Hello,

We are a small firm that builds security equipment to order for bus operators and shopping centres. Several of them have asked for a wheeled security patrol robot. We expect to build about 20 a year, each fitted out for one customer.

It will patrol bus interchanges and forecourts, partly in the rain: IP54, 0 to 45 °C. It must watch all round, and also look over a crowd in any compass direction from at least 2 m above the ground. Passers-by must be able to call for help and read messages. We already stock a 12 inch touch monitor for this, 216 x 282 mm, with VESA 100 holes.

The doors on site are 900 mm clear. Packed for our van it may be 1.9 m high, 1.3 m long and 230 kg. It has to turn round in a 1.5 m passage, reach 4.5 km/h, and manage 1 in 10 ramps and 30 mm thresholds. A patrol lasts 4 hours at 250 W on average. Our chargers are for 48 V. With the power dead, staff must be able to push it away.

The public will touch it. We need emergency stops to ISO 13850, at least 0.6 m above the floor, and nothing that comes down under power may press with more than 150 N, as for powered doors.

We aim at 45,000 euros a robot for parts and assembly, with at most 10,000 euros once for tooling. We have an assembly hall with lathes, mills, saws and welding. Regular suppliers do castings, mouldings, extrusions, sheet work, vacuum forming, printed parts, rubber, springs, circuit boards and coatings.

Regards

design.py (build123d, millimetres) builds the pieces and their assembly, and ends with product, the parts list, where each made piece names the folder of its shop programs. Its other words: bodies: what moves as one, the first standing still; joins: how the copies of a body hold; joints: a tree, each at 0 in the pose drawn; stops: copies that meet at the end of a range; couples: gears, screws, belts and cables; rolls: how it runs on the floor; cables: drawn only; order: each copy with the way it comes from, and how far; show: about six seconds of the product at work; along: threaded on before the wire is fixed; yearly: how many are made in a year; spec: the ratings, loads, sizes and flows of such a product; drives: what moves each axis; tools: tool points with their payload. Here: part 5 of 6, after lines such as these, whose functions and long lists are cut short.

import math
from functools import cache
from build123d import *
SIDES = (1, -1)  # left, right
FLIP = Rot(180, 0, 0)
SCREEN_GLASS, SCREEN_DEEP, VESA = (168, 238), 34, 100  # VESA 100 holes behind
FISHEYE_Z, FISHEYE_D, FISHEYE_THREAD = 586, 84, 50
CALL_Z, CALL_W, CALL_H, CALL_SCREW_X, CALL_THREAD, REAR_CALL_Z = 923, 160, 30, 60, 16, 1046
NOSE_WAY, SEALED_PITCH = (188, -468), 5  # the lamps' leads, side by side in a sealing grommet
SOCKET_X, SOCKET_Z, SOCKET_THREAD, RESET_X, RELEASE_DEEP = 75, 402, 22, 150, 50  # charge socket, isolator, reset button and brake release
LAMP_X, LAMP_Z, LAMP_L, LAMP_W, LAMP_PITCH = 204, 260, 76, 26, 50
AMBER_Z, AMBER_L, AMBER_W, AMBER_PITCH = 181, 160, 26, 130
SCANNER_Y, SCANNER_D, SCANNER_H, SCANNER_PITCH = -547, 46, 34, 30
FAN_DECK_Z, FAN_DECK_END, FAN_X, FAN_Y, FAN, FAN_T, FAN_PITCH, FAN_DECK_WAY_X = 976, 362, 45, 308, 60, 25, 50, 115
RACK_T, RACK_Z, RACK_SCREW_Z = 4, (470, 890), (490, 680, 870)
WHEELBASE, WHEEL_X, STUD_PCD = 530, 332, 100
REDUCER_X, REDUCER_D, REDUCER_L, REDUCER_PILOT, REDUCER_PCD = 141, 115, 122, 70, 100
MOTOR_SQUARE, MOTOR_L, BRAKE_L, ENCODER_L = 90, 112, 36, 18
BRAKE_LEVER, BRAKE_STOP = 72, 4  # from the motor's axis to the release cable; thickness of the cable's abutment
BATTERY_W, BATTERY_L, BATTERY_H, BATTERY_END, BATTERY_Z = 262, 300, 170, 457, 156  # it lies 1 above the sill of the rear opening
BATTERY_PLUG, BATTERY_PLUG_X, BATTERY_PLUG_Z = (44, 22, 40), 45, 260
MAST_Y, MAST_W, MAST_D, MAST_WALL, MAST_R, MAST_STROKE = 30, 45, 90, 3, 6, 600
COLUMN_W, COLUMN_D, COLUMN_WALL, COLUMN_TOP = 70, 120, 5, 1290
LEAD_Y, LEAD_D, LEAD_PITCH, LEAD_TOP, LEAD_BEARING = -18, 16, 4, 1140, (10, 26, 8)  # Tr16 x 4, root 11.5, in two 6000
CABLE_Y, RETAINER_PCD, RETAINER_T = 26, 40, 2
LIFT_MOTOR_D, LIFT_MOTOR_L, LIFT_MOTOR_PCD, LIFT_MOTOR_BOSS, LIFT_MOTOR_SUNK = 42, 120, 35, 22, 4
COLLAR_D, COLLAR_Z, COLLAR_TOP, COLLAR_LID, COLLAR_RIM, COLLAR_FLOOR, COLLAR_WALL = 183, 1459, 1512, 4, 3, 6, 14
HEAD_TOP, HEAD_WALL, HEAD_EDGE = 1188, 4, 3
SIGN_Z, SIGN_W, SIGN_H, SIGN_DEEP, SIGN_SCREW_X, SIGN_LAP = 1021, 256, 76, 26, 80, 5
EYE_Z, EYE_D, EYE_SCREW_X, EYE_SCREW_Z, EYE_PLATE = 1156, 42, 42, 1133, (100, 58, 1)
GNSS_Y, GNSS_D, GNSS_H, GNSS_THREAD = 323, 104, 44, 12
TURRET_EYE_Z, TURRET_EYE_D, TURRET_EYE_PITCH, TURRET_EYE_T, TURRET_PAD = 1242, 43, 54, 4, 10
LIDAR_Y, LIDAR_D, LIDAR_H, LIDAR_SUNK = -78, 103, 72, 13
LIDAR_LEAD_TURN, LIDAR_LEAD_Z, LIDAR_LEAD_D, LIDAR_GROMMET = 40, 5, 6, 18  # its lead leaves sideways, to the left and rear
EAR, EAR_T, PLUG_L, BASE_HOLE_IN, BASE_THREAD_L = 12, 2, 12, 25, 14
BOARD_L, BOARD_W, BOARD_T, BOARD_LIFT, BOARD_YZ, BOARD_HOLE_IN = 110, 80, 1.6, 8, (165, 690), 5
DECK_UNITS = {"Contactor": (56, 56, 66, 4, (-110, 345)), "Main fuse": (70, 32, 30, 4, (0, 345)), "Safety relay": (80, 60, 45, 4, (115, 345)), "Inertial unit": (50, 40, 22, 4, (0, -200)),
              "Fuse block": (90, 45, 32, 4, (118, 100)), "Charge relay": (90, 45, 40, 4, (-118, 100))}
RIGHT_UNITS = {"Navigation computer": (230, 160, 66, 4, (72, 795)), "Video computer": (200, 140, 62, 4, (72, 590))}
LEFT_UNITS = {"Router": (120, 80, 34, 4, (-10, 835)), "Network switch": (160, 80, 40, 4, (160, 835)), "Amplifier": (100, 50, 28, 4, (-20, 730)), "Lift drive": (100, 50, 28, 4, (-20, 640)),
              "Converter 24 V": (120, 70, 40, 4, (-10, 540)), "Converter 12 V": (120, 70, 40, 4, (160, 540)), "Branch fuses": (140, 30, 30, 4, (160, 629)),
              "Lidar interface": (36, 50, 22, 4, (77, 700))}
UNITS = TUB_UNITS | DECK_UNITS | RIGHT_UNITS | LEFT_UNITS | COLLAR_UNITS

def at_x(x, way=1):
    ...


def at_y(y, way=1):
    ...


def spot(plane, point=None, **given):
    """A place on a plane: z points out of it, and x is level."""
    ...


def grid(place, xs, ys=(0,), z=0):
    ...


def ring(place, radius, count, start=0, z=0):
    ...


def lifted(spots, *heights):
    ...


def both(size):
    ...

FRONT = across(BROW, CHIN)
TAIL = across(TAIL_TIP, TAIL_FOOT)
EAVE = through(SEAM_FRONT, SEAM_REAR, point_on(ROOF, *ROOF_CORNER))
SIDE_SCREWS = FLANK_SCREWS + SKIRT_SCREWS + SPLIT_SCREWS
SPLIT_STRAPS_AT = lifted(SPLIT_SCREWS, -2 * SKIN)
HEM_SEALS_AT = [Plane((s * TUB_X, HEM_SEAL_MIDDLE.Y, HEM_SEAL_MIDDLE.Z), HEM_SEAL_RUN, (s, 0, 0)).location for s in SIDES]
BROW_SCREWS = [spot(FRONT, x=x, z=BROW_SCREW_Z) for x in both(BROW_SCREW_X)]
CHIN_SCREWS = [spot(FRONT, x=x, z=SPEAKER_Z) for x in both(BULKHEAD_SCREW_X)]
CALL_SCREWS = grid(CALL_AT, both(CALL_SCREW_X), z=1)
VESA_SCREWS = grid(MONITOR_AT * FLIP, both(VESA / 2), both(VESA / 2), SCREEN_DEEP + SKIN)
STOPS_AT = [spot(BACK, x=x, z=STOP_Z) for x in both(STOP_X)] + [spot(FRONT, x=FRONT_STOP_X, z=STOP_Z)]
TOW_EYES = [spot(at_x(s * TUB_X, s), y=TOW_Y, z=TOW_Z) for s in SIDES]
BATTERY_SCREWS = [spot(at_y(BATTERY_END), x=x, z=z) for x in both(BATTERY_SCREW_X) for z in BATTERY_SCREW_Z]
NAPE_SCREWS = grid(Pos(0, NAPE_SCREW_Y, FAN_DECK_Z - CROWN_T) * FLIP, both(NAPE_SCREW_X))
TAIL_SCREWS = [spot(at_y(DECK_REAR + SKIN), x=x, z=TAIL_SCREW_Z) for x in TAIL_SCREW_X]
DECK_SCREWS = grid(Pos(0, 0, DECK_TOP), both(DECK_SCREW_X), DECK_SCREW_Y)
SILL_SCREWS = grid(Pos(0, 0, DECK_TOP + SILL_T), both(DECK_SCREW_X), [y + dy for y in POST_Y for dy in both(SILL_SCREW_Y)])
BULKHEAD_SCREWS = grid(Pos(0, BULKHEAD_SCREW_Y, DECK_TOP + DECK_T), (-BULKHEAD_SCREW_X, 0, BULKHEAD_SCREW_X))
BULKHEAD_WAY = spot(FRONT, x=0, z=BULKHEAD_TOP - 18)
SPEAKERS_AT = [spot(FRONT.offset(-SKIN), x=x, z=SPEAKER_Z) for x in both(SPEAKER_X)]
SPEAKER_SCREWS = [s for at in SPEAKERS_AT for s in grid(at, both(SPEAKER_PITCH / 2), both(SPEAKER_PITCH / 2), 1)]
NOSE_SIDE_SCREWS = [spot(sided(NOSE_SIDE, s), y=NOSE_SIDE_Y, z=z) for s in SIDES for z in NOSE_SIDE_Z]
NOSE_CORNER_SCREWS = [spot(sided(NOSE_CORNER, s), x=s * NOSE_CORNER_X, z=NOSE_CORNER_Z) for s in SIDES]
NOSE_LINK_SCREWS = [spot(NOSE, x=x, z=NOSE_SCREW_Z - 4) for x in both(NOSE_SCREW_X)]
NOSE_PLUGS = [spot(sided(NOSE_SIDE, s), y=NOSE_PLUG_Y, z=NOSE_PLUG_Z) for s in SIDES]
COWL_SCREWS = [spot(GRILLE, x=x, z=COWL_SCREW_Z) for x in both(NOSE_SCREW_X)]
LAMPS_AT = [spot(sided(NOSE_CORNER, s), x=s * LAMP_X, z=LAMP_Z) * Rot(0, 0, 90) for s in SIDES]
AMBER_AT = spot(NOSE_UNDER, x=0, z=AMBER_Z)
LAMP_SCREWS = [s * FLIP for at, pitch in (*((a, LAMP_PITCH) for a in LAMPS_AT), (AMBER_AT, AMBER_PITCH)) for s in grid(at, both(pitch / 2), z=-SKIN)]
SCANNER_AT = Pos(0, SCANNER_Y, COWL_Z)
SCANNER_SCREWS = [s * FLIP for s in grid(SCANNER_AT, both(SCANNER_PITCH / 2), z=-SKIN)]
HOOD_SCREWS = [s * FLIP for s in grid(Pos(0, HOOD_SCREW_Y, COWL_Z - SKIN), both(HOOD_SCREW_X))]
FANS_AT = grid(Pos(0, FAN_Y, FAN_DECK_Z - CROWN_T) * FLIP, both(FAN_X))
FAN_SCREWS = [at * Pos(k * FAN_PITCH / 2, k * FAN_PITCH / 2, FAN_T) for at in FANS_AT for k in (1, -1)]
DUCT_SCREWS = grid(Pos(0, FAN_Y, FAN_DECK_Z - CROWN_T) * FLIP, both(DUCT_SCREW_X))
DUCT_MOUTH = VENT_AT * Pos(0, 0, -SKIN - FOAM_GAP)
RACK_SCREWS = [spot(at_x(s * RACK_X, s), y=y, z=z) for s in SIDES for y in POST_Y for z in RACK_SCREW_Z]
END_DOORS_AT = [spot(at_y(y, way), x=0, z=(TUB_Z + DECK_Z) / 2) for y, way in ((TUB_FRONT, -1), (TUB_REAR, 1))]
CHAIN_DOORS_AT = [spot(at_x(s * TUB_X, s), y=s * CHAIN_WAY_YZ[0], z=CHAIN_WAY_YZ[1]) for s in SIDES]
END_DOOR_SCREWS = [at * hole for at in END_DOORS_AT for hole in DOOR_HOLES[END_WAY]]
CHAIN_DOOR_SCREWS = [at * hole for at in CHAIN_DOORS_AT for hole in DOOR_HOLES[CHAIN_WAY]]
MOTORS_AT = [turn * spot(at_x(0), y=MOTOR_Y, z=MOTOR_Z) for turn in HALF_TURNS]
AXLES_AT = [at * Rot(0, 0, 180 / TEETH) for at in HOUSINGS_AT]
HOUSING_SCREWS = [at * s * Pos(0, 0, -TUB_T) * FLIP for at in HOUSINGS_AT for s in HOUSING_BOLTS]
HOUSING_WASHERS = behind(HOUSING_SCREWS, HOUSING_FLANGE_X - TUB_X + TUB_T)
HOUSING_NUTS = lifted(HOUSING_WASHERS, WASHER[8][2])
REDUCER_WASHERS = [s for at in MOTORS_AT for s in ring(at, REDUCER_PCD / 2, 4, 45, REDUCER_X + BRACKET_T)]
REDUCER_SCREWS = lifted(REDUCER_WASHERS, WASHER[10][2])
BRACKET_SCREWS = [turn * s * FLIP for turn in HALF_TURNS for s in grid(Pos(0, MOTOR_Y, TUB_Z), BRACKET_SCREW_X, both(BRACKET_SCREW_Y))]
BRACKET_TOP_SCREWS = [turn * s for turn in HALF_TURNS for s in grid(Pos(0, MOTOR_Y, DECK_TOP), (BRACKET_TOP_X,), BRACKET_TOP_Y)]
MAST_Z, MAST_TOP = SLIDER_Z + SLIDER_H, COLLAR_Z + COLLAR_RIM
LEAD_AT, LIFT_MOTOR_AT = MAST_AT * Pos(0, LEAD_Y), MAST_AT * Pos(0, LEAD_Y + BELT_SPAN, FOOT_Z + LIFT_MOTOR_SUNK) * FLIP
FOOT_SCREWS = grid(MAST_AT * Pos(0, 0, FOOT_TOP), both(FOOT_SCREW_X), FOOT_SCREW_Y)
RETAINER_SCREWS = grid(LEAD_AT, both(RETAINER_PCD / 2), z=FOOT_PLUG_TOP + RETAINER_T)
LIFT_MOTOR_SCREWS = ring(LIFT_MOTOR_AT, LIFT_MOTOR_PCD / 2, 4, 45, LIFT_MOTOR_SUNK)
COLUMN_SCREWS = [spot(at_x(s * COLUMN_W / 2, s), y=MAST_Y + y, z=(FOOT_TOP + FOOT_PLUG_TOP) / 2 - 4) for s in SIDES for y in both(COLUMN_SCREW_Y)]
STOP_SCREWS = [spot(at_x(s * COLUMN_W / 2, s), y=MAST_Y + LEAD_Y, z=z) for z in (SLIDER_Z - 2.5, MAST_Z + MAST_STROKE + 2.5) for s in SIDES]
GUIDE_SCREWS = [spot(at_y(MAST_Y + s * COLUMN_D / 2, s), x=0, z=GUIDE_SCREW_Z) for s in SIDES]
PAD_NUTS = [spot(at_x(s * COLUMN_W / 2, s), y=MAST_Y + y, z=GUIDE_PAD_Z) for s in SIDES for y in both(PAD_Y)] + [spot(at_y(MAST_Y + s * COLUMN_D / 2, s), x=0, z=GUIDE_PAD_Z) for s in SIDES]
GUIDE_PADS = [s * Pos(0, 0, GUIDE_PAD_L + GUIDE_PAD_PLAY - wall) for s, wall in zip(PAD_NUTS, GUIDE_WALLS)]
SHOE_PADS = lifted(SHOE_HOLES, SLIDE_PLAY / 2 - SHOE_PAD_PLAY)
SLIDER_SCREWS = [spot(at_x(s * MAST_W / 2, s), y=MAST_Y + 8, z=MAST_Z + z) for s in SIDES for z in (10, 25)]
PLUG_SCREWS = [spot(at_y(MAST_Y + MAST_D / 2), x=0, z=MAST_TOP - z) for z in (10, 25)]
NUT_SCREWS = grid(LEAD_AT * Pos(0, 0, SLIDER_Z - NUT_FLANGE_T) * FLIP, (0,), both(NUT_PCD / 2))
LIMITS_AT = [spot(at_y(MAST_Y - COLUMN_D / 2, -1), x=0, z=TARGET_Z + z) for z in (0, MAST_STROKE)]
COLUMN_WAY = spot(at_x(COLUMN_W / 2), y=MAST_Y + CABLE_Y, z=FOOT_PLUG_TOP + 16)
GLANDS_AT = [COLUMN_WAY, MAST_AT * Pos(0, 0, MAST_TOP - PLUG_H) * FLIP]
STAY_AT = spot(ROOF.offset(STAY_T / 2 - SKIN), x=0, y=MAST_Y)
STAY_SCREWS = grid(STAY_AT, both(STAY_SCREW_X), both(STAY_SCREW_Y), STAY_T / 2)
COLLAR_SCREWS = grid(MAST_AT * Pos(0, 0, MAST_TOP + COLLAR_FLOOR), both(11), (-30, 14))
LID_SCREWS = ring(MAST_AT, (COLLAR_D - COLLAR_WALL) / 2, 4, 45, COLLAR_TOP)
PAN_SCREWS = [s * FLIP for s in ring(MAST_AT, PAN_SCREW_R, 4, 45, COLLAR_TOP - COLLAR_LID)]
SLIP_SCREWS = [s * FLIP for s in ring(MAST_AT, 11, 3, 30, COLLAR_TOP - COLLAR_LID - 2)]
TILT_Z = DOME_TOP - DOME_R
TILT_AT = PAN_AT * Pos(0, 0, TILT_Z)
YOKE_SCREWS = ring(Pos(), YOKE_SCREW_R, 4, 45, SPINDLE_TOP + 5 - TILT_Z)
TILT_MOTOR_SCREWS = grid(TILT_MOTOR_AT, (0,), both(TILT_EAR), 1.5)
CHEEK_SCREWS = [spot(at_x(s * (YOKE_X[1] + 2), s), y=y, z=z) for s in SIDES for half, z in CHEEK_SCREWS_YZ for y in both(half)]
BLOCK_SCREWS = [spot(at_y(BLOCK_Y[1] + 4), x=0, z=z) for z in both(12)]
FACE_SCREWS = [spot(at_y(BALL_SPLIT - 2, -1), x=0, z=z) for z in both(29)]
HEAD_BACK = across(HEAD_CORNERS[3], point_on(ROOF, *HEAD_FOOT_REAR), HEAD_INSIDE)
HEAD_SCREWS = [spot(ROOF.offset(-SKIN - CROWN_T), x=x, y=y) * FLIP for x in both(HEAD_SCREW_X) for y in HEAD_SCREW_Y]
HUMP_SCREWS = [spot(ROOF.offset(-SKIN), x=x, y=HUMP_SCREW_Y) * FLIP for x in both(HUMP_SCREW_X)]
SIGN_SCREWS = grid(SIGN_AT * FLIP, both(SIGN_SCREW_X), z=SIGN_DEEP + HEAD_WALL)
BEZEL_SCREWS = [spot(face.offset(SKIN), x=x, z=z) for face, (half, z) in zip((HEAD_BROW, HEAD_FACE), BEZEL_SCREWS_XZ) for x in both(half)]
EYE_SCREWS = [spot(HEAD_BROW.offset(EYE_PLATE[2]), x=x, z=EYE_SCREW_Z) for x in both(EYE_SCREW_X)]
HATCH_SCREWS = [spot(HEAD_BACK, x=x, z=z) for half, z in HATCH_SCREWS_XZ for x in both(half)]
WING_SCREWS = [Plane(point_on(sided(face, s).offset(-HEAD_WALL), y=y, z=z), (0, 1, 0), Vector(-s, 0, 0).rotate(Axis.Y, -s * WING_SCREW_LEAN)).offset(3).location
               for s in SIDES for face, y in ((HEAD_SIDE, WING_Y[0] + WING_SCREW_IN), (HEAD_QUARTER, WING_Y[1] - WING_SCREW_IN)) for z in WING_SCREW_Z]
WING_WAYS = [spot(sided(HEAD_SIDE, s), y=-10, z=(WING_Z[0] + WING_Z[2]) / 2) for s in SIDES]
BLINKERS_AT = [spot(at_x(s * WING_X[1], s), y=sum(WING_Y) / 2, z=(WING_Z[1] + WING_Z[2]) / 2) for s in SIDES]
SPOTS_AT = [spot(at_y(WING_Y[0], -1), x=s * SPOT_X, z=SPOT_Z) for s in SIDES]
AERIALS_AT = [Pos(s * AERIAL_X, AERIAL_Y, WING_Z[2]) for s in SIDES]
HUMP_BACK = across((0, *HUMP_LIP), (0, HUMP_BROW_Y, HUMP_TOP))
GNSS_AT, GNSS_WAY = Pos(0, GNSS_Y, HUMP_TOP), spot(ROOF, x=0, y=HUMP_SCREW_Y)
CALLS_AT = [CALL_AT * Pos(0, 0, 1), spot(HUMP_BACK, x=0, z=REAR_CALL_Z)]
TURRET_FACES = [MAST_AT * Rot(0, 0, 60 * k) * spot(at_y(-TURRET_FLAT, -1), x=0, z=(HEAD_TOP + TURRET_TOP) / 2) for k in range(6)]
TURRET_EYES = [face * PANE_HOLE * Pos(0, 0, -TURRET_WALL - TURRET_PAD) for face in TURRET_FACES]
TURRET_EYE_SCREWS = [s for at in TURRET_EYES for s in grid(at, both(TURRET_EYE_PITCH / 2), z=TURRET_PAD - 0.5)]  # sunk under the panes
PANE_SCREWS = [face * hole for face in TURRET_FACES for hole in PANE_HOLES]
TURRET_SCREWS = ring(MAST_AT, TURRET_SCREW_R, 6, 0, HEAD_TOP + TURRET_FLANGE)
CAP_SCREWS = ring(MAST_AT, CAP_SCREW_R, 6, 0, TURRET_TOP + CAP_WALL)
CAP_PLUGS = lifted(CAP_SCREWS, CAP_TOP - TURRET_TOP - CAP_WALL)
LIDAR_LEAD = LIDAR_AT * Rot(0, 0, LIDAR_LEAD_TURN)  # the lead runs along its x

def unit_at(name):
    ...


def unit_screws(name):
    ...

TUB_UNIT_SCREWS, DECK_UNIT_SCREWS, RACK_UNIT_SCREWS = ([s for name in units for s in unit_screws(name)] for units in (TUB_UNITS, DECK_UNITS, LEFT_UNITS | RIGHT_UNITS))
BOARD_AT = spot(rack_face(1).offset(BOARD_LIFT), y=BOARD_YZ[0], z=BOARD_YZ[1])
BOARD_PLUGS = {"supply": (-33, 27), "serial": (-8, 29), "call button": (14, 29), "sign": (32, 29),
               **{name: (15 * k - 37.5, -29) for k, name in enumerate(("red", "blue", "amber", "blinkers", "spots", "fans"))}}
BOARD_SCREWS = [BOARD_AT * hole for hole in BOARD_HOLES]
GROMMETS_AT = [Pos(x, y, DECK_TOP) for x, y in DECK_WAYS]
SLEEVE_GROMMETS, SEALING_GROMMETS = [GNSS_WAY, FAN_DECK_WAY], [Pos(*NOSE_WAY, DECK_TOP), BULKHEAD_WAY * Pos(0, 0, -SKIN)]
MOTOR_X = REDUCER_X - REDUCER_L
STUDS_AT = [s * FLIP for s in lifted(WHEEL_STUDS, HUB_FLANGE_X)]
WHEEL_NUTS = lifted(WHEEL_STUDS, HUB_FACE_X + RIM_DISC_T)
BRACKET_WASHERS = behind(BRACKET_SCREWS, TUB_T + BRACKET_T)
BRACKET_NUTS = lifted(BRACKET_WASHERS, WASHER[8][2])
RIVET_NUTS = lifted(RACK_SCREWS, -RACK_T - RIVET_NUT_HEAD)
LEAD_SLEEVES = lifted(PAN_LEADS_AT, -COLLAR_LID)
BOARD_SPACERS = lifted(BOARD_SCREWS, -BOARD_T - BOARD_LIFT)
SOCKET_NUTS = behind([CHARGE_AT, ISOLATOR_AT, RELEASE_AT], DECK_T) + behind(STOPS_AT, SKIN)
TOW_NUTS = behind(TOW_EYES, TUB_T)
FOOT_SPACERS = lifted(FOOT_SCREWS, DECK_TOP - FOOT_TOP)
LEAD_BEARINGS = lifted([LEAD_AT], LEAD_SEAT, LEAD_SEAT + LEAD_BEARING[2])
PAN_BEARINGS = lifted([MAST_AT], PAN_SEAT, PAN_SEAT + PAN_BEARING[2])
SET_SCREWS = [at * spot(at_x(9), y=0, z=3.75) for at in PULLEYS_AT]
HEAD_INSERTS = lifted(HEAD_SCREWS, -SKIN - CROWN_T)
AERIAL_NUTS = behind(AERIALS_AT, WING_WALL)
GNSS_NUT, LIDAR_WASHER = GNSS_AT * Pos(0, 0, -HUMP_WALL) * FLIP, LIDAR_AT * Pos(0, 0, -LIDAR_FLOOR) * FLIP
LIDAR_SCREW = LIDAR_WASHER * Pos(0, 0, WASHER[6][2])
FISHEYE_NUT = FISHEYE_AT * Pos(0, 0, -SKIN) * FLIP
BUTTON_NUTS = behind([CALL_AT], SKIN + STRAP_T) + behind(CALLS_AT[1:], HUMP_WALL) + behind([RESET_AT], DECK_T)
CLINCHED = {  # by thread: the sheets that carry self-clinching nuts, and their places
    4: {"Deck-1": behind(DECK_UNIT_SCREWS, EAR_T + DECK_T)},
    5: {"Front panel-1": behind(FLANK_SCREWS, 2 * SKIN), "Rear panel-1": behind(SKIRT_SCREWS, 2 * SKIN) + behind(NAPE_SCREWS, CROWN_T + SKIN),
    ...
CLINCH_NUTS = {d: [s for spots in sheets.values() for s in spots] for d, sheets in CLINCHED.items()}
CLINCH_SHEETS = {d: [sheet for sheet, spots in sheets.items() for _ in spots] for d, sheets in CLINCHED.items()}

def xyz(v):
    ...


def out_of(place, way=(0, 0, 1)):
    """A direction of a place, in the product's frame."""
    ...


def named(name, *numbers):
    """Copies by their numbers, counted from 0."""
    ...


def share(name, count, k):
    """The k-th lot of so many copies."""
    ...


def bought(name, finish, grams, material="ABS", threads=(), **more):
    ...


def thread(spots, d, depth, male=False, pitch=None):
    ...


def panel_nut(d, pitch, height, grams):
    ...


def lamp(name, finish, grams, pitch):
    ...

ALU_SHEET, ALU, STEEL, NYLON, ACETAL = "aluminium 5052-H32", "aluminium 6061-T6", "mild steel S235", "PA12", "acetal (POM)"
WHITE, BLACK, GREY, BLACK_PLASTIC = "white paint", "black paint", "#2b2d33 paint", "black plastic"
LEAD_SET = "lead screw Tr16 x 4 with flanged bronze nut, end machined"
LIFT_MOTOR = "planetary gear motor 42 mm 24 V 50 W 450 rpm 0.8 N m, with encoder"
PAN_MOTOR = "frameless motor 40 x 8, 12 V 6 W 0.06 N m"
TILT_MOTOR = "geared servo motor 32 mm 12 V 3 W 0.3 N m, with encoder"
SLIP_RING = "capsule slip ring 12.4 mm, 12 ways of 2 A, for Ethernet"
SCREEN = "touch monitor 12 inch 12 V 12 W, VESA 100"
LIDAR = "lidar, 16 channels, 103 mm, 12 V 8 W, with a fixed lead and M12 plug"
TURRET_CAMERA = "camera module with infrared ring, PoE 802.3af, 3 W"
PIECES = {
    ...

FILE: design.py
    "Panel nut": panel_nut(SOCKET_THREAD, 1.5, 5, 10), "Fisheye nut": panel_nut(FISHEYE_THREAD, 1.5, 6, 55), "Call button nut": panel_nut(CALL_THREAD, 1, 3, 3),
    "Navigation computer": bought("fanless navigation computer 24 V 45 W, CAN and Ethernet", "aluminium", 2600, ALU),
    "Video computer": bought("fanless video computer and recorder 24 V 40 W", "aluminium", 2000, ALU),
    "Router": bought("cellular and wireless LAN router with satellite receiver 12 V 7 W", BLACK, 350, ALU),
    "Network switch": bought("Ethernet switch, 16 ports, 24 V 70 W, of which 60 W for PoE 802.3af from its own 54 V step-up", BLACK, 600, ALU),
    "Amplifier": bought("audio amplifier 24 V 2 x 20 W", "aluminium", 180, ALU), "Lift drive": bought("DC servo drive 24 V 8 A, CAN, with limit and enable inputs and a current limit for each way", BLACK, 160, ALU),
    "Converter 24 V": bought("DC converter 48 V to 24 V 15 A", "aluminium", 520, ALU), "Converter 12 V": bought("DC converter 48 V to 12 V 15 A", "aluminium", 520, ALU),
    "Camera drive": bought("two-axis gimbal drive 12 V 2 x 1.5 A, Ethernet", BLACK, 35, ALU), "Board spacer": bought("spacer sleeve 3.2 x 6 x 8", "white plastic", 0.2, "PA6"),
    "Fan": bought("fan 60 x 25 12 V 2 W", BLACK_PLASTIC, 60), "Loudspeaker": bought("weatherproof loudspeaker 3 inch 8 ohm 20 W", BLACK_PLASTIC, 260),
    "Screen": bought(SCREEN, BLACK, 1500, ALU, thread(grid(Pos(0, 0, -SCREEN_DEEP) * FLIP, both(VESA / 2), both(VESA / 2)), 4, 8)), "Screen glass": bought(SCREEN, "#a9bfe0 plastic", 180, "glass"),
    "Fisheye camera": bought("flush fisheye camera with microphone, PoE 802.3af, 4 W", BLACK_PLASTIC, 190, threads=thread([Pos()], FISHEYE_THREAD, 14, True, 1.5)),
    "Call button": bought("push button 16 mm 24 V 2 A, 1 make and 2 break contacts", "stainless steel", 18, "stainless steel 304", thread([Pos()], CALL_THREAD, 13, True, 1)),
    "Reset button": bought("push button 16 mm 24 V 2 A", "blue paint", 18, "stainless steel 304", thread([Pos()], CALL_THREAD, 13, True, 1)),
    "Satellite antenna": bought("satellite antenna 104 mm, stud mount", "dark grey plastic", 280, threads=thread([Pos()], GNSS_THREAD, 9, True)),
    "Blue lamp": lamp("LED marker lamp, blue, 12 V 2 W", "#2038e0 plastic", 35, LAMP_PITCH), "Red lamp": lamp("LED marker lamp, red, 12 V 2 W", "#e0241e plastic", 35, LAMP_PITCH),
    "Amber lamp": lamp("LED strip lamp, amber, 12 V 4 W", "#f0a040 plastic", 70, AMBER_PITCH),
    "Scanner": bought("laser scanner 46 mm 12 V 2 W, Ethernet, with a switched output for its near field", BLACK_PLASTIC, 60, threads=thread(grid(FLIP, both(SCANNER_PITCH / 2)), 3, 7)),
    "Text sign": bought("LED text sign, red, 256 x 76, 12 V 12 W", "#6a1618 plastic", 260, threads=thread(grid(FLIP, both(SIGN_SCREW_X)), 4, 10)),
    "Head camera": bought("wide-angle camera 42 mm, PoE 802.3af, 3 W", BLACK_PLASTIC, 90, threads=thread(grid(Pos(0, EYE_SCREW_Z - EYE_Z, -HEAD_WALL), both(EYE_SCREW_X)), 4, 4)),
    "Blinker": bought("LED blinker, blue and white, self-adhesive, 12 V 6 W", "#8f9cf5 plastic", 50, "PC"), "Spot lamp": bought("LED lamp, white, self-adhesive, 12 V 3 W", "white plastic", 15, "PC"),
    "Aerial": bought("whip aerial for cellular and wireless LAN, stud mount", BLACK_PLASTIC, 45, threads=thread([Pos()], 6, 10, True)),
    "Turret camera": bought(TURRET_CAMERA, BLACK_PLASTIC, 45, ALU, thread(grid(Pos(), both(TURRET_EYE_PITCH / 2)), 3, TURRET_EYE_T)), "Infrared ring": bought(TURRET_CAMERA, "#8c8c96 plastic", 10),
    "Lidar": bought(LIDAR, "light grey paint", 780, ALU, thread([FLIP], 6, 9)), "Lidar window": bought(LIDAR, "#1d4a52 plastic", 50, "PC"),
    "Lead screw": bought(LEAD_SET, "steel", 900, "steel C45"), "Lead nut": bought(LEAD_SET, "bronze", 190, "phosphor bronze"),
    "Lead circlip": bought("external circlip DIN 471 10 x 1", "blackened steel", 0.5, "spring steel", flexible=True),
    "Spindle circlip": bought("external circlip DIN 471 20 x 1.2", "blackened steel", 1.3, "spring steel", flexible=True),
    "Pan circlip": bought("internal circlip DIN 472 32 x 1.2", "blackened steel", 2.2, "spring steel", flexible=True),
    "Lift motor": bought(LIFT_MOTOR, "steel", 640, "steel C45", thread(ring(Pos(), LIFT_MOTOR_PCD / 2, 4, 45), 4, 8)), "Lift motor shaft": bought(LIFT_MOTOR, "steel", 15, "steel C45"),
    "Pulley": bought("timing pulley HTD 3M, 30 teeth, bore 8", "aluminium", 25, ALU, thread([spot(at_x(10), y=0, z=3.75)], 4, 6)), "Belt": bought("timing belt HTD 300-3M-9", "black rubber", 8, "rubber"),
    "Limit switch": bought("inductive proximity switch M8, range 2 mm, 24 V", "nickel", 12, "brass C360", thread([Pos(0, 0, 20)], 8, 24, True, 1)),
    "Pan stator": bought(PAN_MOTOR, "copper", 48, "copper"), "Pan rotor": bought(PAN_MOTOR, "steel", 20, "steel C45"),
    "Pan encoder ring": bought("magnetic encoder ring 17 x 25", "blackened steel", 4, "steel C45"), "Pan encoder": bought("off-axis encoder board 38 mm, 5 V", "green plastic", 3, "FR4"),
    "Slip ring": bought(SLIP_RING, BLACK_PLASTIC, 12), "Slip ring rotor": bought(SLIP_RING, BLACK_PLASTIC, 3),
    "Tilt motor": bought(TILT_MOTOR, "steel", 38, "steel C45"), "Tilt motor shaft": bought(TILT_MOTOR, "steel", 4, "steel C45"),
    "Zoom camera": bought("zoom block camera 12 V 4 W", BLACK, 150, ALU, thread(lifted(BLOCK_SCREWS, -4), 3, 6)),
}
STANDARD = {
    "ISO4762 M3x5": ["Slip ring screw"], "ISO4762 M3x8": ["Scanner screw", "Zoom camera screw"], "ISO4762 M3x10": ["Yoke screw"], "ISO4762 M3x14": ["Board screw", "Turret camera screw"],
    "ISO4762 M4x6": ["Rack unit screw"], "ISO4762 M4x8": ["Deck unit screw", "Screen screw", "Camera drive screw"], "ISO4762 M4x10": ["Retainer screw", "Lamp screw"],
    "ISO4762 M4x12": ["Pan base screw", "Sign screw"], "ISO4762 M4x14": ["Guide screw"], "ISO4762 M4x30": ["Fan screw"],
    "ISO4762 M5x10": ["Stop screw"], "ISO4762 M5x16": ["Collar screw"], "ISO4762 M5x20": ["Lead nut screw", "Rack screw"],
    "ISO4762 M6x10": ["Bulkhead screw"], "ISO4762 M6x12": ["Deck screw", "Stay screw", "Battery screw"], "ISO4762 M6x14": ["Lidar screw"], "ISO4762 M6x16": ["Head screw"], "ISO4762 M6x20": ["Sill screw"],
    "ISO4762 M6x60": ["Foot screw"], "ISO4762 M12x30": ["Wheel stud"], "ISO4017 M10x25": ["Reducer screw"],
    "ISO7380 M3x5": ["Loudspeaker screw", "Brow screw"], "ISO7380 M4x8": ["Call plate screw", "Door screw"], "ISO7380 M4x10": ["Lift motor screw", "Head camera screw"],
    "ISO7380 M5x8": ["Side screw", "Front screw", "Rear screw", "Nose screw", "Link screw"], "ISO7380 M5x16": ["Mast screw"], "ISO7380 M6x16": ["Column screw", "Tub unit screw"],
    "ISO7380 M8x25": ["Bracket screw"], "ISO7380 M10x25": ["End screw"],
    "ISO10642 M4x10": ["Target screw"], "ISO10642 M4x12": ["Lid screw"], "ISO4026 M4x6": ["Set screw"],
    "TAPPING 2.2x6.5": ["Cheek screw", "Tilt motor screw", "Ball face screw", "Pane screw"], "TAPPING 2.2x9.5": ["Tilt shaft screw"],
    "TAPPING 4.2x13": ["Hump screw", "Cap screw", "Bezel screw", "Hatch screw", "Hood screw", "Duct screw"], "TAPPING 4.2x16": ["Turret screw"], "TAPPING 4.2x19": ["Wing screw"],
    "ISO4032 M12": ["Wheel nut"], "ISO7040 M8": ["Bracket nut", "Housing nut"], "ISO7040 M12": ["Tow eye nut"],
    "ISO4035 M6": ["Aerial nut"], "ISO4035 M8x1": ["Limit switch nut"], "ISO4035 M10": ["Guide pad nut"], "ISO4035 M12": ["Satellite antenna nut"],
    **{f"CLINCH M{d}": [f"Clinch nut M{d}"] for d in CLINCHED},
    "ISO7089 M6": ["Lidar washer"], "ISO7089 M8": ["Bracket washer", "Housing washer"], "ISO7089 M10": ["Reducer washer"],
    "BEARING 6000": ["Lead bearing outer ring", "Lead bearing inner ring"], "BEARING 6804": ["Pan bearing outer ring", "Pan bearing inner ring"],
    "BEARING 6801": ["Tilt bearing outer ring", "Tilt bearing inner ring"],
}
IN_THE_WEATHER = ("Door screw", "Tub unit screw", "Bracket screw", "Call plate screw", "Head camera screw", "Side screw", "Front screw", "Rear screw", "Nose screw", "Link screw", "Mast screw",
                  "Loudspeaker screw", "Lid screw", "Bezel screw", "Hatch screw", "Cap screw", "Cheek screw", "Ball face screw", "Yoke screw", "Brow screw", "Pane screw", "Hood screw", "Lidar screw", "Lidar washer")
PIECES |= {name: {"bought": size} | ({"material": "stainless steel 304", "finish": "stainless steel"} if name in IN_THE_WEATHER else {}) for size, names in STANDARD.items() for name in names}

# What moves
WHEELS, DRIVE_SHAFTS = ("left front wheel", "left rear wheel", "right rear wheel", "right front wheel"), ("left drive shaft", "right drive shaft")
WHEEL_LOTS = {"Axle": 1, "Axle bearing inner ring": 2, "Inner sleeve": 1, "Hub key": 1, "Sprocket key": 1, "Sprocket spacer": 3, "Sprocket": 1, "Hub": 1, "Wheel stud": 4, "Rim": 1, "Tyre": 1, "Wheel nut": 4}
BODIES = {
    "chassis": ["Tub-1"],
    **{wheel: [c for name, count in WHEEL_LOTS.items() for c in share(name, count, k)] + named("End washer", k, k + 4) + named("End screw", k, k + 4) for k, wheel in enumerate(WHEELS)},
    **{shaft: named("Reducer shaft", k) + share("Sprocket", 2, k + 2) + named("End washer", k + 8) + named("End screw", k + 8) for k, shaft in enumerate(DRIVE_SHAFTS)},
    "lead screw": ["Lead screw-1", "Lead circlip-1", "Pulley-1", "Set screw-1", *named("Lead bearing inner ring", 0, 1)],
    "lift motor shaft": ["Lift motor shaft-1", "Pulley-2", "Set screw-2"],
    "mast": ["Mast-1", "Slider-1", "Target screw-1", "Lead nut-1", "Mast plug-1", "Collar-1", "Camera drive-1", "Collar lid-1", "Pan base-1", "Pan stator-1", "Pan encoder-1", "Slip ring-1",
             "Gland-2", "Pan circlip-1", *named("Lead sleeve", 0, 1),
             *(c for name, count in (("Lead nut screw", 2), ("Slider pad", 8), ("Mast screw", 6), ("Collar screw", 4), ("Camera drive screw", 2), ("Lid screw", 4), ("Pan base screw", 4), ("Pan bearing outer ring", 2),
                                     ("Slip ring screw", 3)) for c in share(name, count, 0))],
    "yoke": ["Yoke-1", "Spindle-1", "Spindle seal-1", "Spindle circlip-1", "Pan rotor-1", "Pan encoder ring-1", "Slip ring rotor-1", "Tilt motor-1", "Tilt bearing outer ring-1",
             *(c for name, count in (("Pan bearing inner ring", 2), ("Yoke screw", 4), ("Cheek", 2), ("Cheek screw", 8), ("Tilt motor screw", 2)) for c in share(name, count, 0))],
    "camera": ["Camera ball-1", "Zoom camera-1", "Ball face-1", "Lens pane-1", "Tilt pin-1", "Tilt motor shaft-1", "Tilt shaft screw-1", "Tilt bearing inner ring-1",
               *named("Zoom camera screw", 0, 1), *named("Ball face screw", 0, 1)],
}
UP, DOWN, LEFT, RIGHT, AHEAD, ASTERN = [0, 0, 1], [0, 0, -1], [1, 0, 0], [-1, 0, 0], [0, -1, 0], [0, 1, 0]


def hinge(name, on, moves, at, axis, **more):
    return {"name": name, "type": "hinge", "on": on, "moves": moves, "at": xyz(at), "axis": axis, **more}


JOINTS = [
    *(hinge(wheel, "chassis", wheel, at * Pos(0, 0, WHEEL_X), LEFT) for wheel, at in zip(WHEELS, AXLES_AT)),
    *(hinge(shaft, "chassis", shaft, at * Pos(0, 0, REDUCER_X), LEFT) for shaft, at in zip(DRIVE_SHAFTS, MOTORS_AT)),
    {"name": "lift", "type": "slide", "on": "chassis", "moves": "mast", "at": [0, MAST_Y, COLUMN_TOP], "axis": UP, "range": [0, MAST_STROKE]},
    hinge("lead screw", "chassis", "lead screw", LEAD_BEARINGS[1], UP), hinge("lift motor", "chassis", "lift motor shaft", LIFT_MOTOR_AT, UP),
    hinge("pan", "mast", "yoke", PAN_BEARINGS[1], UP), hinge("tilt", "yoke", "camera", TILT_AT, out_of(TILT_AT, RIGHT), range=[-20, 90]),
]
COUPLES = [  # each but the short chains is written from its axis back to its motor, where the power flows the other way
    {"follows": "left drive shaft", "drive": "left front wheel", "between": ["Sprocket-5", "Sprocket-1"], "belt": "Long chain-1"},
    {"follows": "left rear wheel", "drive": "left drive shaft", "between": ["Sprocket-2", "Sprocket-6"], "belt": "Short chain-1"},
    {"follows": "right drive shaft", "drive": "right rear wheel", "between": ["Sprocket-7", "Sprocket-3"], "belt": "Long chain-2"},
    {"follows": "right front wheel", "drive": "right drive shaft", "between": ["Sprocket-4", "Sprocket-8"], "belt": "Short chain-2"},
    {"follows": "lead screw", "drive": "lift", "ratio": -360 / LEAD_PITCH, "between": ["Lead screw-1", "Lead nut-1"], "unit": True},
    {"follows": "lift motor", "drive": "lead screw", "between": ["Pulley-2", "Pulley-1"], "belt": "Belt-1"},
]
DRIVES = [
    # Wheels: a motor of 3.2 N m (4.7 at the drive's limit) at 3000 rpm, x 45 x 0.85. Both wheels of a side share this torque through their chains; it is listed at one of them
    # A turn on the spot takes about 100 to 120 N m a side on dry paving. What drives both sides the same way is limited to 90 N m a side, so that the robot doesn't rear up at a kerb
    {"joint": "left front wheel", "by": ["Reducer-1", "Reducer shaft-1"], "rated": 122, "peak": 180, "speed": 400, "brake": True},
    {"joint": "right rear wheel", "by": ["Reducer-2", "Reducer shaft-2"], "rated": 122, "peak": 180, "speed": 400, "brake": True},
    # Lift: the motor could push 430 N; its drive's current limit gives these on the way up. On the way down it stops at 40 N and backs off; with the mast's weight of 62 N that makes 102 N, under the 150 N allowed. The screw locks itself
    {"joint": "lift", "by": ["Lift motor-1", "Lift motor shaft-1"], "rated": 150, "peak": 400, "speed": 30},
    {"joint": "pan", "by": ["Pan stator-1", "Pan rotor-1"], "rated": 0.06, "peak": 0.18, "speed": 120},
    {"joint": "tilt", "by": ["Tilt motor-1", "Tilt motor shaft-1"], "rated": 0.3, "peak": 0.5, "speed": 60},
]


def joined(firsts, seconds, how):
    return [[a, b, how] for a, b in zip(firsts, seconds * len(firsts) if len(seconds) == 1 else seconds)]


POSTS, CORNER_SEALS = named("Front post", 0, 1) + named("Rear post", 0, 1), ["Left corner seal-1", "Right corner seal-1"]
JOINS = [
    *joined(named("End wall", 0, 1) + ["Battery tray-1"], ["Tub-1"], "weld"), *joined(POSTS, named("Sill", 0, 0, 1, 1), "weld"), *joined(POSTS, ["Crown-1"], "weld"), *joined(POSTS[2:], ["Fan deck-1"], "weld"),
    *joined(named("Axle bearing inner ring", range(8)), named("Axle", *sorted(2 * [0, 1, 2, 3])), "press"),
    *joined(named("Axle bearing outer ring", range(8)), named("Axle housing", *sorted(2 * [0, 1, 2, 3])), "press"),
    *joined(named("Axle seal", range(4)), named("Axle housing", range(4)), "press"),
    *(join for d, sheets in CLINCH_SHEETS.items() for join in joined(named(f"Clinch nut M{d}", range(len(sheets))), sheets, "press")),
    *joined(named("Rivet nut", range(12)), [POSTS[k] for k in (1, 3, 0, 2) for _ in RACK_SCREW_Z], "crimp"),
    *joined(named("Head insert", range(4)), ["Head-1"], "press"),  # they are melted in with a hot tip
    *joined(named("Turret pane", range(6)), ["Turret-1"], "glue"), *joined(named("Roof strip", 0, 1), ["Shoulder-1"], "glue"),
    *joined(["Screen gasket-1", "Head gasket-1", "Turret gasket-1", "Cap gasket-1", "Duct gasket-1"], ["Front panel-1", "Shoulder-1", "Head-1", "Turret-1", "Fan duct-1"], "glue"),
    *joined(["Sign pane-1", "Head camera-1", "Left wing-1", "Right wing-1"], ["Head-1"], "glue"),  # bedded all round in silicone
    *joined(named("Hem seal", 0, 1) + CORNER_SEALS, ["Deck-1"], "glue"), *joined(named("Skirt strap", 0, 1), ["Front panel-1"], "glue"), ["Inlet filter-1", "Rear panel-1", "glue"], ["Lidar grommet-1", "Cap-1", "glue"],
    *joined(named("Cap plug", range(6)), ["Cap-1"], "press"), *joined(named("Nose plug", 0, 1), ["Nose-1"], "press"), ["Spindle seal-1", "Spindle-1", "press"],
    *joined(named("Sleeve grommet", 0, 1), ["Shoulder-1", "Fan deck-1"], "glue"), *joined(named("Sealing grommet", 0, 1), ["Deck-1", "Bulkhead-1"], "glue"),
    *joined(named("Lead sleeve", 0, 1), ["Collar lid-1"], "glue"),
    *joined(named("Blinker", 0, 1), ["Left wing-1", "Right wing-1"], "glue"), *joined(named("Spot lamp", 0, 1), ["Left wing-1", "Right wing-1"], "glue"),
    *joined(named("Lead bearing inner ring", 0, 1), ["Lead screw-1"], "press"),
    *joined(named("Pan bearing inner ring", 0, 1), ["Spindle-1"], "press"),
    *joined(["Pan rotor-1", "Pan encoder ring-1", "Slip ring rotor-1"], ["Spindle-1"], "glue"),
    ["Vent filter-1", "Hump-1", "glue"], ["Wiper-1", "Cap-1", "glue"], ["Pan stator-1", "Pan base-1", "glue"], ["Pan encoder-1", "Collar lid-1", "glue"],
    ["Tilt bearing outer ring-1", "Yoke-1", "glue"], ["Tilt bearing inner ring-1", "Tilt pin-1", "press"], ["Tilt pin-1", "Camera ball-1", "glue"], ["Lens pane-1", "Ball face-1", "glue"],
]


# Order of assembly
def put(copies, way=None, travel=0):
    copies = [copies] if isinstance(copies, str) else copies
    return [{"put": copies, "from": way, "travel": travel} if way else {"put": copies}]


def fit(name, spots, travel, only=None, frame=Location()):
    """Each copy comes in along the z of its spot."""
    ways = {}
    for k in only or range(len(spots)):
        ways.setdefault(tuple(out_of(frame * spots[k])), []).extend(named(name, k))
    return [step for way, copies in ways.items() for step in put(copies, list(way), travel)]


def group(name, *steps):
    return [{"group": name, "steps": [step for lot in steps for step in lot]}]


def clinch(sheet):
    return [step for d, sheets in CLINCH_SHEETS.items() if sheet in sheets for step in fit(f"Clinch nut M{d}", CLINCH_NUTS[d], 5, [k for k, s in enumerate(sheets) if s == sheet])]


def door_steps(name, places):
    return fit(f"{name} gasket", places, 10) + fit(f"{name} door", places, 10)


def bearing(name, k):
    return named(f"{name} bearing outer ring", k) + named(f"{name} bearing inner ring", k)


def axle_steps(k):
    at, four = AXLES_AT[k], range(4 * k, 4 * k + 4)
    outside, inside, key_side = out_of(at), out_of(at, DOWN), out_of(at, LEFT)
    spacers, ahead = share("Sprocket spacer", 3, k), 2 + k % 2  # so many go on ahead of the sprocket
    return [
        *group(f"axle {k + 1}", put(named("Axle housing", k)), put(bearing("Axle", 2 * k), outside, 80), put(named("Outer sleeve", k), outside, 65), put(named("Inner sleeve", k), outside, 65),
               put(bearing("Axle", 2 * k + 1), outside, 30), put(named("Housing circlip", k), outside, 15), put(named("Axle seal", k), outside, 10), put(named("Axle", k), outside, 130),
               *(put(spacer, inside, 55) for spacer in spacers[:ahead]), put(named("Hub key", k) + named("Sprocket key", k), key_side, 10)),
        *put(f"@axle {k + 1}", outside, 60), *fit("Housing screw", HOUSING_SCREWS, 70, four), *fit("Housing washer", HOUSING_WASHERS, 15, four), *fit("Housing nut", HOUSING_NUTS, 15, four),
        *({"put": [copy], "path": [[37 * inside[0], 0, 0], [0, 0, 60]]} for copy in named("Sprocket", k) + spacers[ahead:]),
        *put(named("End washer", k), inside, 10), *put(named("End screw", k), inside, 30)]


def hub_steps(k):
    outside = out_of(AXLES_AT[k])
    return [*group(f"hub {k + 1}", put(named("Hub", k)), fit("Wheel stud", STUDS_AT, 35, range(4 * k, 4 * k + 4))),
            *put(f"@hub {k + 1}", outside, 50), *put(named("End washer", k + 4), outside, 15), *put(named("End screw", k + 4), outside, 35)]


def drive_steps(k):
    outside, inside, four = out_of(MOTORS_AT[k]), out_of(MOTORS_AT[k], DOWN), range(4 * k, 4 * k + 4)
    motor = [f"{name}-{k + 1}" for name in ("Reducer", "Reducer shaft", "Drive motor", "Drive brake", "Drive encoder")]
    return [
        *group(DRIVE_SHAFTS[k], put(named("Motor bracket", k)), put(motor, inside, 75), fit("Reducer washer", REDUCER_WASHERS, 10, four), fit("Reducer screw", REDUCER_SCREWS, 30, four),
               put(named("Sprocket", 2 * k + 5), outside, 60), put(named("Sprocket", 2 * k + 4), outside, 35), put(named("End washer", k + 8), outside, 10), put(named("End screw", k + 8), outside, 30)),
        {"put": [f"@{DRIVE_SHAFTS[k]}"], "path": [[35 * inside[0], 0, 0], [0, 0, 240]]}, *fit("Bracket screw", BRACKET_SCREWS, 30, four),
        *fit("Bracket washer", BRACKET_WASHERS, 15, four), *fit("Bracket nut", BRACKET_NUTS, 15, four)]


def wing_steps(k, name):
    return [*group(name.lower(), put(f"{name}-1"), fit("Blinker", BLINKERS_AT, 10, [k]), fit("Spot lamp", SPOTS_AT, 10, [k]), fit("Aerial", AERIALS_AT, 15, [k]), fit("Aerial nut", AERIAL_NUTS, 10, [k])),
            *put(f"@{name.lower()}", [SIDES[k], 0, 0], 40), *fit("Wing screw", WING_SCREWS, 200, range(4 * k, 4 * k + 4))]


FACING, TILT_LEFT, TILT_RIGHT, TILT_AHEAD = xyz(FRONT.z_dir), out_of(TILT_AT, LEFT), out_of(TILT_AT, RIGHT), out_of(TILT_AT, AHEAD)
DOWN_THE_EAVE = -Plane(spot(EAVE, EAVE.origin)).y_dir
ORDER = [
    # Screws in metal threads go in with medium thread lock, unless they have a lock nut; it is not listed as a piece
    # The seams of the shell, the deck's on the tub, the housings' flanges, the collar's lid and the cables in the deck's grommets get a removable sealant, which is not drawn
    # So do the seams of the ball's face and of the cheeks, and the heads of the zoom camera's screws
    # Running gear
    *group("tray", put("Battery tray-1"), clinch("Battery tray-1")),
    *put("Tub-1"), *clinch("Tub-1"), *put("@tray", UP, 230), *put("End wall-1", AHEAD, 10), *put("End wall-2", ASTERN, 10), *fit("Tow eye", TOW_EYES, 25), *fit("Tow eye nut", TOW_NUTS, 60),
    *(step for k in range(4) for step in axle_steps(k)), *drive_steps(0), *drive_steps(1),
    {"put": named("Long chain", 0, 1) + named("Short chain", 0, 1), "in_place": "wound"},  # laid round open, and closed by a joining link
    *(step for k in range(4) for step in hub_steps(k)),
    *group("bulkhead", put("Bulkhead-1"), clinch("Bulkhead-1")),
    *group("deck", put("Deck-1"), clinch("Deck-1"), fit("Grommet", GROMMETS_AT, 10), put([f"{name}-1" for name in DECK_UNITS], UP, 20), fit("Deck unit screw", DECK_UNIT_SCREWS, 10),
           put(["Charge socket-1", "Isolator-1", "Reset button-1"], ASTERN, 50), put(["Brake release-1", "Brake release handle-1"], ASTERN, 55), fit("Panel nut", SOCKET_NUTS, 52, [0, 1, 2]),
           fit("Call button nut", BUTTON_NUTS, 25, [2]), fit("Hem seal", HEM_SEALS_AT, 10), put("@bulkhead", UP, 20), fit("Bulkhead screw", BULKHEAD_SCREWS, 12),
           put(CORNER_SEALS, UP, 30), fit("Sealing grommet", SEALING_GROMMETS, 10), fit("Loudspeaker", SPEAKERS_AT, 40), fit("Loudspeaker screw", SPEAKER_SCREWS, 10)),
    *put("@deck", UP, 50), *fit("Deck screw", DECK_SCREWS, 15), *fit("Bracket top screw", BRACKET_TOP_SCREWS, 20),
    *put("Battery-1", ASTERN, 400), *fit("Battery screw", BATTERY_SCREWS, 45), {"put": ["Motor drive-1"], "path": [[0, 0, 18], [0, -380, 0]]}, *fit("Tub unit screw", TUB_UNIT_SCREWS, 20),
    *door_steps("End", END_DOORS_AT), *door_steps("Chain", CHAIN_DOORS_AT), *fit("Door screw", END_DOOR_SCREWS + CHAIN_DOOR_SCREWS, 12),
    # Mast
    *group("slide", put(["Lead screw-1", "Lead nut-1"]), put("Slider-1", UP, 660), fit("Lead nut screw", NUT_SCREWS, 25), put("Target screw-1", AHEAD, 14), fit("Slider pad", SHOE_PADS, 12),
           put("Mast-1", UP, 630), fit("Mast screw", SLIDER_SCREWS, 20)),
    *group("mast", put("Mast foot-1"), put(bearing("Lead", 0), UP, 20), put(bearing("Lead", 1), UP, 12), put("Retainer-1", UP, 10), fit("Retainer screw", RETAINER_SCREWS, 14),
           put("@slide", UP, 70), put("Lead circlip-1", DOWN, 50), put(["Lift motor-1", "Lift motor shaft-1"], UP, 35), fit("Lift motor screw", LIFT_MOTOR_SCREWS, 14),
           put(named("Pulley", 0, 1), DOWN, 25), fit("Set screw", SET_SCREWS, 10), [{"put": ["Belt-1"], "in_place": "wound"}],  # an endless belt, slipped over the flanges while the motor is loose
           put("Column-1", UP, 1060), fit("Column screw", COLUMN_SCREWS, 20), fit("Stop screw", STOP_SCREWS, 14), fit("Limit switch", LIMITS_AT, 8), fit("Limit switch nut", LIMITS_AT, 30),
           fit("Gland", GLANDS_AT, 12, [0]), put("Guide-1", UP, 220), fit("Guide screw", GUIDE_SCREWS, 18), fit("Guide pad", GUIDE_PADS, 20), fit("Guide pad nut", PAD_NUTS, 12)),
    *fit("Foot spacer", FOOT_SPACERS, 10), *put("@mast", UP, 50), *fit("Foot screw", FOOT_SCREWS, 65),
    # Frame and electronics
    *group("frame", put("Crown-1"), clinch("Crown-1"), put(POSTS, DOWN, 20), put(named("Sill", 0, 1), DOWN, 10), put("Fan deck-1", ASTERN, 20), fit("Rivet nut", RIVET_NUTS, 15),
           fit("Fan", FANS_AT, 10), fit("Fan screw", FAN_SCREWS, 35), fit("Sleeve grommet", SLEEVE_GROMMETS, 10, [1]),
           [{"put": ["Fan duct-1"], "path": [[0, 0, 2], [0, 100, 0]]}], fit("Duct screw", DUCT_SCREWS, 16), fit("Duct gasket", [DUCT_MOUTH], 10)),
    *put("@frame", UP, 1110), *fit("Sill screw", SILL_SCREWS, 25), *put("Stay-1", out_of(STAY_AT, ASTERN), 30), *put("Stay-2", out_of(STAY_AT, AHEAD), 30), *fit("Stay screw", STAY_SCREWS, 14),
    *put("Left rack-1", LEFT, 20), *put("Right rack-1", RIGHT, 20), *fit("Rack screw", RACK_SCREWS, 25),

    *put([f"{name}-1" for name in LEFT_UNITS], LEFT, 20), *put([f"{name}-1" for name in RIGHT_UNITS], RIGHT, 20), *fit("Rack unit screw", RACK_UNIT_SCREWS, 12),
    *fit("Board spacer", BOARD_SPACERS, 10), *put("Lamp board-1", LEFT, 20), *fit("Board screw", BOARD_SCREWS, 20),
    # Rear panel and shoulder
    *group("rear panel", put("Rear panel-1"), clinch("Rear panel-1"), put(named("Stop button", 0, 1) + named("Stop button head", 0, 1), out_of(STOPS_AT[0]), 50),
           fit("Panel nut", SOCKET_NUTS, 48, [3, 4]), put("Inlet filter-1", xyz(-TAIL.z_dir), 10)),
    *put("@rear panel", ASTERN, 460), {"put": named("Rear screw", 0, 1), "path": [[0, 0, -60], [0, -700, 0]]}, *fit("Rear screw", NAPE_SCREWS + TAIL_SCREWS, 12, [2, 3, 4]),
    *group("hump", put("Hump-1"), put("Vent filter-1", xyz(-HUMP_BACK.z_dir), 10), put("Satellite antenna-1", UP, 15), fit("Satellite antenna nut", [GNSS_NUT], 10),
           fit("Call button", CALLS_AT, 30, [1]), fit("Call button nut", BUTTON_NUTS, 25, [1])),
    *group("shoulder", put("Shoulder-1"), put("Brow strap-1", xyz(-FRONT.z_dir), 10), put("Call plate-1", FACING, 10), fit("Call plate screw", CALL_SCREWS, 12), put("Call button-1", FACING, 30),
           fit("Call button nut", BUTTON_NUTS, 25, [0]), put(named("Roof strip", 0, 1), DOWN, 10), fit("Sleeve grommet", SLEEVE_GROMMETS, 10, [0]), put("@hump", UP, 80), fit("Hump screw", HUMP_SCREWS, 16)),
    *put("@shoulder", UP, 600), *put("Head gasket-1", UP, 520),
    # Head and turret
    *group("head", put("Head-1"), fit("Head insert", HEAD_INSERTS, 15), put("Text sign-1", AHEAD, 50), fit("Sign screw", SIGN_SCREWS, 130), put("Sign pane-1", AHEAD, 30), put("Bezel-1", AHEAD, 30),
           fit("Bezel screw", BEZEL_SCREWS, 16), put("Head camera-1", ASTERN, 100), put("Camera plate-1", AHEAD, 15), fit("Head camera screw", EYE_SCREWS, 12),
           wing_steps(0, "Left wing"), wing_steps(1, "Right wing")),
    *put("@head", UP, 520), *fit("Head screw", HEAD_SCREWS, 220), *put("Hatch gasket-1", xyz(HEAD_BACK.z_dir), 10), *put("Hatch-1", xyz(HEAD_BACK.z_dir), 10),
    *fit("Hatch screw", HATCH_SCREWS, 16), *put("Turret gasket-1", UP, 290),
    *group("turret", put("Turret-1"), *(put(named("Turret camera", k) + named("Infrared ring", k), out_of(at, DOWN), 50) for k, at in enumerate(TURRET_EYES)),
           fit("Turret camera screw", TURRET_EYE_SCREWS, 22), fit("Turret pane", TURRET_FACES, 6), fit("Pane screw", PANE_SCREWS, 10)),
    *put("@turret", UP, 290), *fit("Turret screw", TURRET_SCREWS, 110), *put("Cap gasket-1", UP, 190),
    *group("cap", put("Cap-1"), put("Wiper-1", UP, 10), put(["Lidar-1", "Lidar window-1"], UP, 20), put("Lidar grommet-1", UP, 15), fit("Lidar washer", [LIDAR_WASHER], 45),
           fit("Lidar screw", [LIDAR_SCREW], 45)),
    *put("@cap", UP, 190), *fit("Cap screw", CAP_SCREWS, 60), *fit("Cap plug", CAP_PLUGS, 10),
    # Collar and camera
    *group("plug", put("Mast plug-1"), fit("Gland", GLANDS_AT, 12, [1])),
    *put("@plug", UP, 65), *fit("Mast screw", SLIDER_SCREWS + PLUG_SCREWS, 20, [4, 5]), *put("Collar-1", UP, 10), *fit("Collar screw", COLLAR_SCREWS, 60),
    *put("Camera drive-1", UP, 45), *fit("Camera drive screw", unit_screws("Camera drive"), 50),
    *group("lid", put("Collar lid-1"), fit("Lead sleeve", LEAD_SLEEVES, 6), put("Pan encoder-1", UP, 5)),
    *group("pan", put("Pan base-1"), put(bearing("Pan", 0), UP, 18), put(bearing("Pan", 1), UP, 12), put("Pan circlip-1", UP, 8), put("Spindle-1", UP, 50), put("Spindle circlip-1", DOWN, 40),
           put(["Pan stator-1", "Pan rotor-1"], DOWN, 30), put("Pan encoder ring-1", DOWN, 10), put("@lid", DOWN, 10), fit("Pan base screw", PAN_SCREWS, 15),
           put(["Slip ring-1", "Slip ring rotor-1"], DOWN, 36), fit("Slip ring screw", SLIP_SCREWS, 10)),
    *put("@pan", UP, 15), *fit("Lid screw", LID_SCREWS, 15), *put("Spindle seal-1", UP, 12), *put("Yoke-1", UP, 25), *fit("Yoke screw", YOKE_SCREWS, 30, frame=TILT_AT),
    *group("camera", put("Camera ball-1"), put("Zoom camera-1", TILT_AHEAD, 75), fit("Zoom camera screw", BLOCK_SCREWS, 25, frame=TILT_AT)),
    *group("pivot", put(bearing("Tilt", 0)), put("Tilt pin-1", TILT_RIGHT, 20)),
    *put("@camera", out_of(TILT_AT * Rot(-28, 0, 0), AHEAD), 110), *put("@pivot", TILT_RIGHT, 20), *put(["Tilt motor-1", "Tilt motor shaft-1"], TILT_LEFT, 18),
    *fit("Tilt motor screw", TILT_MOTOR_SCREWS, 10, frame=TILT_AT), *put("Tilt shaft screw-1", TILT_AHEAD, 40), *put("Ball face-1", TILT_AHEAD, 25),
    *fit("Ball face screw", FACE_SCREWS, 15, frame=TILT_AT), *put("Lens pane-1", TILT_AHEAD, 5),
    *put("Cheek-1", TILT_LEFT, 25), *put("Cheek-2", TILT_RIGHT, 25), *fit("Cheek screw", CHEEK_SCREWS, 15, frame=TILT_AT),
    # Front, nose, sides and wheels
    *(step for k in (1, 2) for step in group(f"strap {k}", put(f"Skirt strap-{k}"), clinch(f"Skirt strap-{k}"))),
    *group("front panel", put("Front panel-1"), clinch("Front panel-1"), *(put(f"@strap {k + 1}", out_of(at, DOWN), 10) for k, at in enumerate(SPLIT_STRAPS_AT)),
           put("Screen gasket-1", FACING, 10), put(["Screen-1", "Screen glass-1"], FACING, 40), put("Screen clamp-1", xyz(-FRONT.z_dir), 40),
           fit("Screen screw", VESA_SCREWS, 12), put("Fisheye camera-1", FACING, 45), fit("Fisheye nut", [FISHEYE_NUT], 45),
           put(named("Stop button", 2) + named("Stop button head", 2), FACING, 50), fit("Panel nut", SOCKET_NUTS, 48, [5])),
    *put("@front panel", AHEAD, 300), *fit("Front screw", BROW_SCREWS + CHIN_SCREWS, 12), *put("Brow screw-1", FACING, 10),
    *(step for k in (1, 2) for step in group(f"link {k}", put(f"Nose link-{k}"), clinch(f"Nose link-{k}"))),
    *group("cowl", put("Cowl-1"), put("Scanner-1", UP, 10), fit("Scanner screw", SCANNER_SCREWS, 12), put("Scanner hood-1", UP, 40), fit("Hood screw", HOOD_SCREWS, 16)),
    *group("nose", put("Nose-1"), fit("Blue lamp", LAMPS_AT[:1], 10), fit("Red lamp", LAMPS_AT[1:], 10), fit("Amber lamp", [AMBER_AT], 10), fit("Lamp screw", LAMP_SCREWS, 14),
           fit("Nose plug", NOSE_PLUGS, 8), put("@link 1", ASTERN, 10), put("@link 2", ASTERN, 10), fit("Link screw", NOSE_LINK_SCREWS, 10), put("@cowl", UP, 25), fit("Link screw", NOSE_LINK_SCREWS + COWL_SCREWS, 10, [2, 3])),
    *put("@nose", AHEAD, 220), *fit("Nose screw", NOSE_SIDE_SCREWS + NOSE_CORNER_SCREWS, 12),
    *(step for s, name in zip(SIDES, ("Left", "Right")) for step in put(f"{name} panel-1", [s * DOWN_THE_EAVE.X, DOWN_THE_EAVE.Y, DOWN_THE_EAVE.Z], 40)), *fit("Side screw", SIDE_SCREWS, 12),
    *(step for k, at in enumerate(AXLES_AT) for step in put(named("Rim", k) + named("Tyre", k), out_of(at), 110)), *fit("Wheel nut", WHEEL_NUTS, 20),
]


# Cables
def cable(d, *runs, finish="black rubber", bend=0):
    """Straight runs with round corners. A run is a list of points on the chassis, or (body, points)."""
    points = [(body, Vector(p)) for run in runs for body, way in [run if isinstance(run, tuple) else ("chassis", run)] for p in way]
    legs = [b - a for (_, a), (_, b) in zip(points, points[1:])]
    way = [[points[0][0], xyz(points[0][1]), xyz(legs[0].normalized())]]
    for (body, p), before, after in zip(points[1:], legs, legs[1:]):
        back = (bend or 3.2 * d) * math.tan(math.radians(before.get_angle(after)) / 2)
        way += [[body, xyz(p + leg.normalized() * step), xyz(leg.normalized())] for leg, step in ((before, -back), (after, back))[back < 0.1:]]
    return {"d": d, "finish": finish, "through": way + [[points[-1][0], xyz(points[-1][1]), xyz(legs[-1].normalized())]]}


def lead(place, length):
    """Out of a terminal, along its z."""
    return [place.position, (place * Pos(0, 0, length)).position]


def plug(name, k, length=20, aside=0):
    size = UNITS[name]
    return lead(unit_at(name) * Pos((k - 1) * size[0] / 4 + aside, -size[1] / 2 - PLUG_L, size[2] / 2) * Rot(90, 0, 0), length)


def moved(points, *moves):
    """Goes on from the last point; each move names the coordinates that change."""
    points = list(points)
    for move in moves:
        x, y, z = Vector(points[-1])
        points.append(Vector(move.get("x", x), move.get("y", y), move.get("z", z)))
    return points


def racked(name, k, lane, *moves, length=17):
    """From a plug under a unit on a rack, out to a lane beside the units."""
    return moved(plug(name, k, length), {"x": lane}, *moves)


def on_board(name, lane, *moves):
    return moved([(BOARD_AT * Pos(*BOARD_PLUGS[name], BOARD_T)).position], {"x": lane}, *moves)


def back(points):
    return points[::-1]


def behind_of(place, depth, length):
    return lead(place * Pos(0, 0, -depth) * FLIP, length)


def to_head(start, y, top, *moves):
    """Over the left rack and up beside the column."""
    return moved(start, {"y": y, "z": OVER_RACK}, {"x": RISER_X}, {"z": top}, *moves)


def from_battery(x, top):
    """Up from one of its plugs."""
    return moved([Vector(x, BATTERY_END + BATTERY_PLUG[1] / 2, BATTERY_PLUG_Z + BATTERY_PLUG[2])], {"z": top})


def to_drive(start, k, aside):
    """Over the motor drive, and down to its plugs behind the front door."""
    end = plug("Motor drive", k, 34, aside)
    return moved(start, {"x": end[1].X, "y": end[1].Y, "z": OVER_DRIVE}) + back(end)


def to_deck(start, name, k, length, aside=0):
    """Level to above a plug of a unit on the deck, and down to it."""
    end = plug(name, k, length, aside)
    return moved(start, {"x": end[1].X, "y": end[1].Y}) + back(end)


def to_scanner(start, k):
    aside = Pos(k * SEALED_PITCH, 0)
    return cable(3, moved(start, {"y": -170, "z": 500}) + lead(BULKHEAD_WAY * aside * Pos(0, 0, -50), 63) + back(lead(SCANNER_AT * aside * FLIP, 11)))


def to_turret(k):
    """Each camera has its own lead; those of the right side cross behind the column."""
    end = TURRET_PLUGS[k][1]
    x = math.copysign(50, round(end.X) or 1)
    y = MAST_Y + math.copysign(55 if round(end.X) else 65, end.Y - MAST_Y)
    start = to_head(racked("Network switch", 2, 228 + 4 * k), 115, 1090 + 5 * k)
    return cable(4, moved(start, *[{"x": x}] * (x < 0), {"x": x, "y": y, "z": 1160}, {"z": end.Z}) + back(TURRET_PLUGS[k]))


def up_the_mast(start, aside):
    """Gripped by a gland at each end."""
    return cable(4, moved(start, {"y": MAST_Y + CABLE_Y + aside, "z": COLUMN_WAY.position.Z}, {"x": 0}),
                 ("mast", moved([(0, MAST_Y + CABLE_Y + aside, MAST_TOP - 140)], {"x": aside, "y": MAST_Y, "z": MAST_TOP - 80}, {"z": 1500}, {"y": MAST_Y + 48}, {"z": 1482})))


def to_hump(start, aside):
    """Through the fan deck, over the duct and through the roof."""
    return moved(start, {"y": FAN_Y + aside, "z": OVER_RACK}, {"x": FAN_DECK_WAY_X}, {"z": 1027}, {"x": 0, "y": GNSS_WAY.position.Y + aside})


def to_nose(start, k, lamp_at):
    x, y = NOSE_WAY
    return cable(3, moved(start, {"y": y + 40, "z": 430}, {"x": x + (k - 1) * SEALED_PITCH, "y": y}, {"z": 310}) + back(lead(lamp_at * FLIP, 25)))


def to_wing(start, k, y, end):
    way = WING_WAYS[k].position
    return cable(3, to_head(start, y, way.Z - 20) + ([(RISER_X, -70, way.Z), (-RISER_X, -70, way.Z)] if k else []) + [way - (SIDES[k] * 40, 0, 0), way + (SIDES[k] * 20, 0, 0)] + end)


OVER_RACK, RISER_X, UNDER_RACK, UNDER_DECK, OVER_DRIVE = 925, 70, 445, 346, 240  # lanes
SLIP_TOP = COLLAR_TOP - COLLAR_LID + 32 - TILT_Z
MOTOR_PLUGS = [at * Pos(0, MOTOR_SQUARE / 2 + 10, MOTOR_X - MOTOR_L + 40) for at in MOTORS_AT]
BRAKE_STOPS = [at * Pos(0, BRAKE_LEVER, MOTOR_X - MOTOR_L - 2) for at in MOTORS_AT]
LIDAR_WAY = [(LIDAR_LEAD * Pos(r, 0, LIDAR_LEAD_Z)).position for r in (LIDAR_D / 2, 90)]
ENCODER_PLUGS = [at * spot(at_y(37), x=0, z=MOTOR_X - MOTOR_L - BRAKE_L - 9) for at in MOTORS_AT]
TURRET_PLUGS = [lead(at * spot(at_y(19), x=0, z=-9), 13) for at in TURRET_EYES]
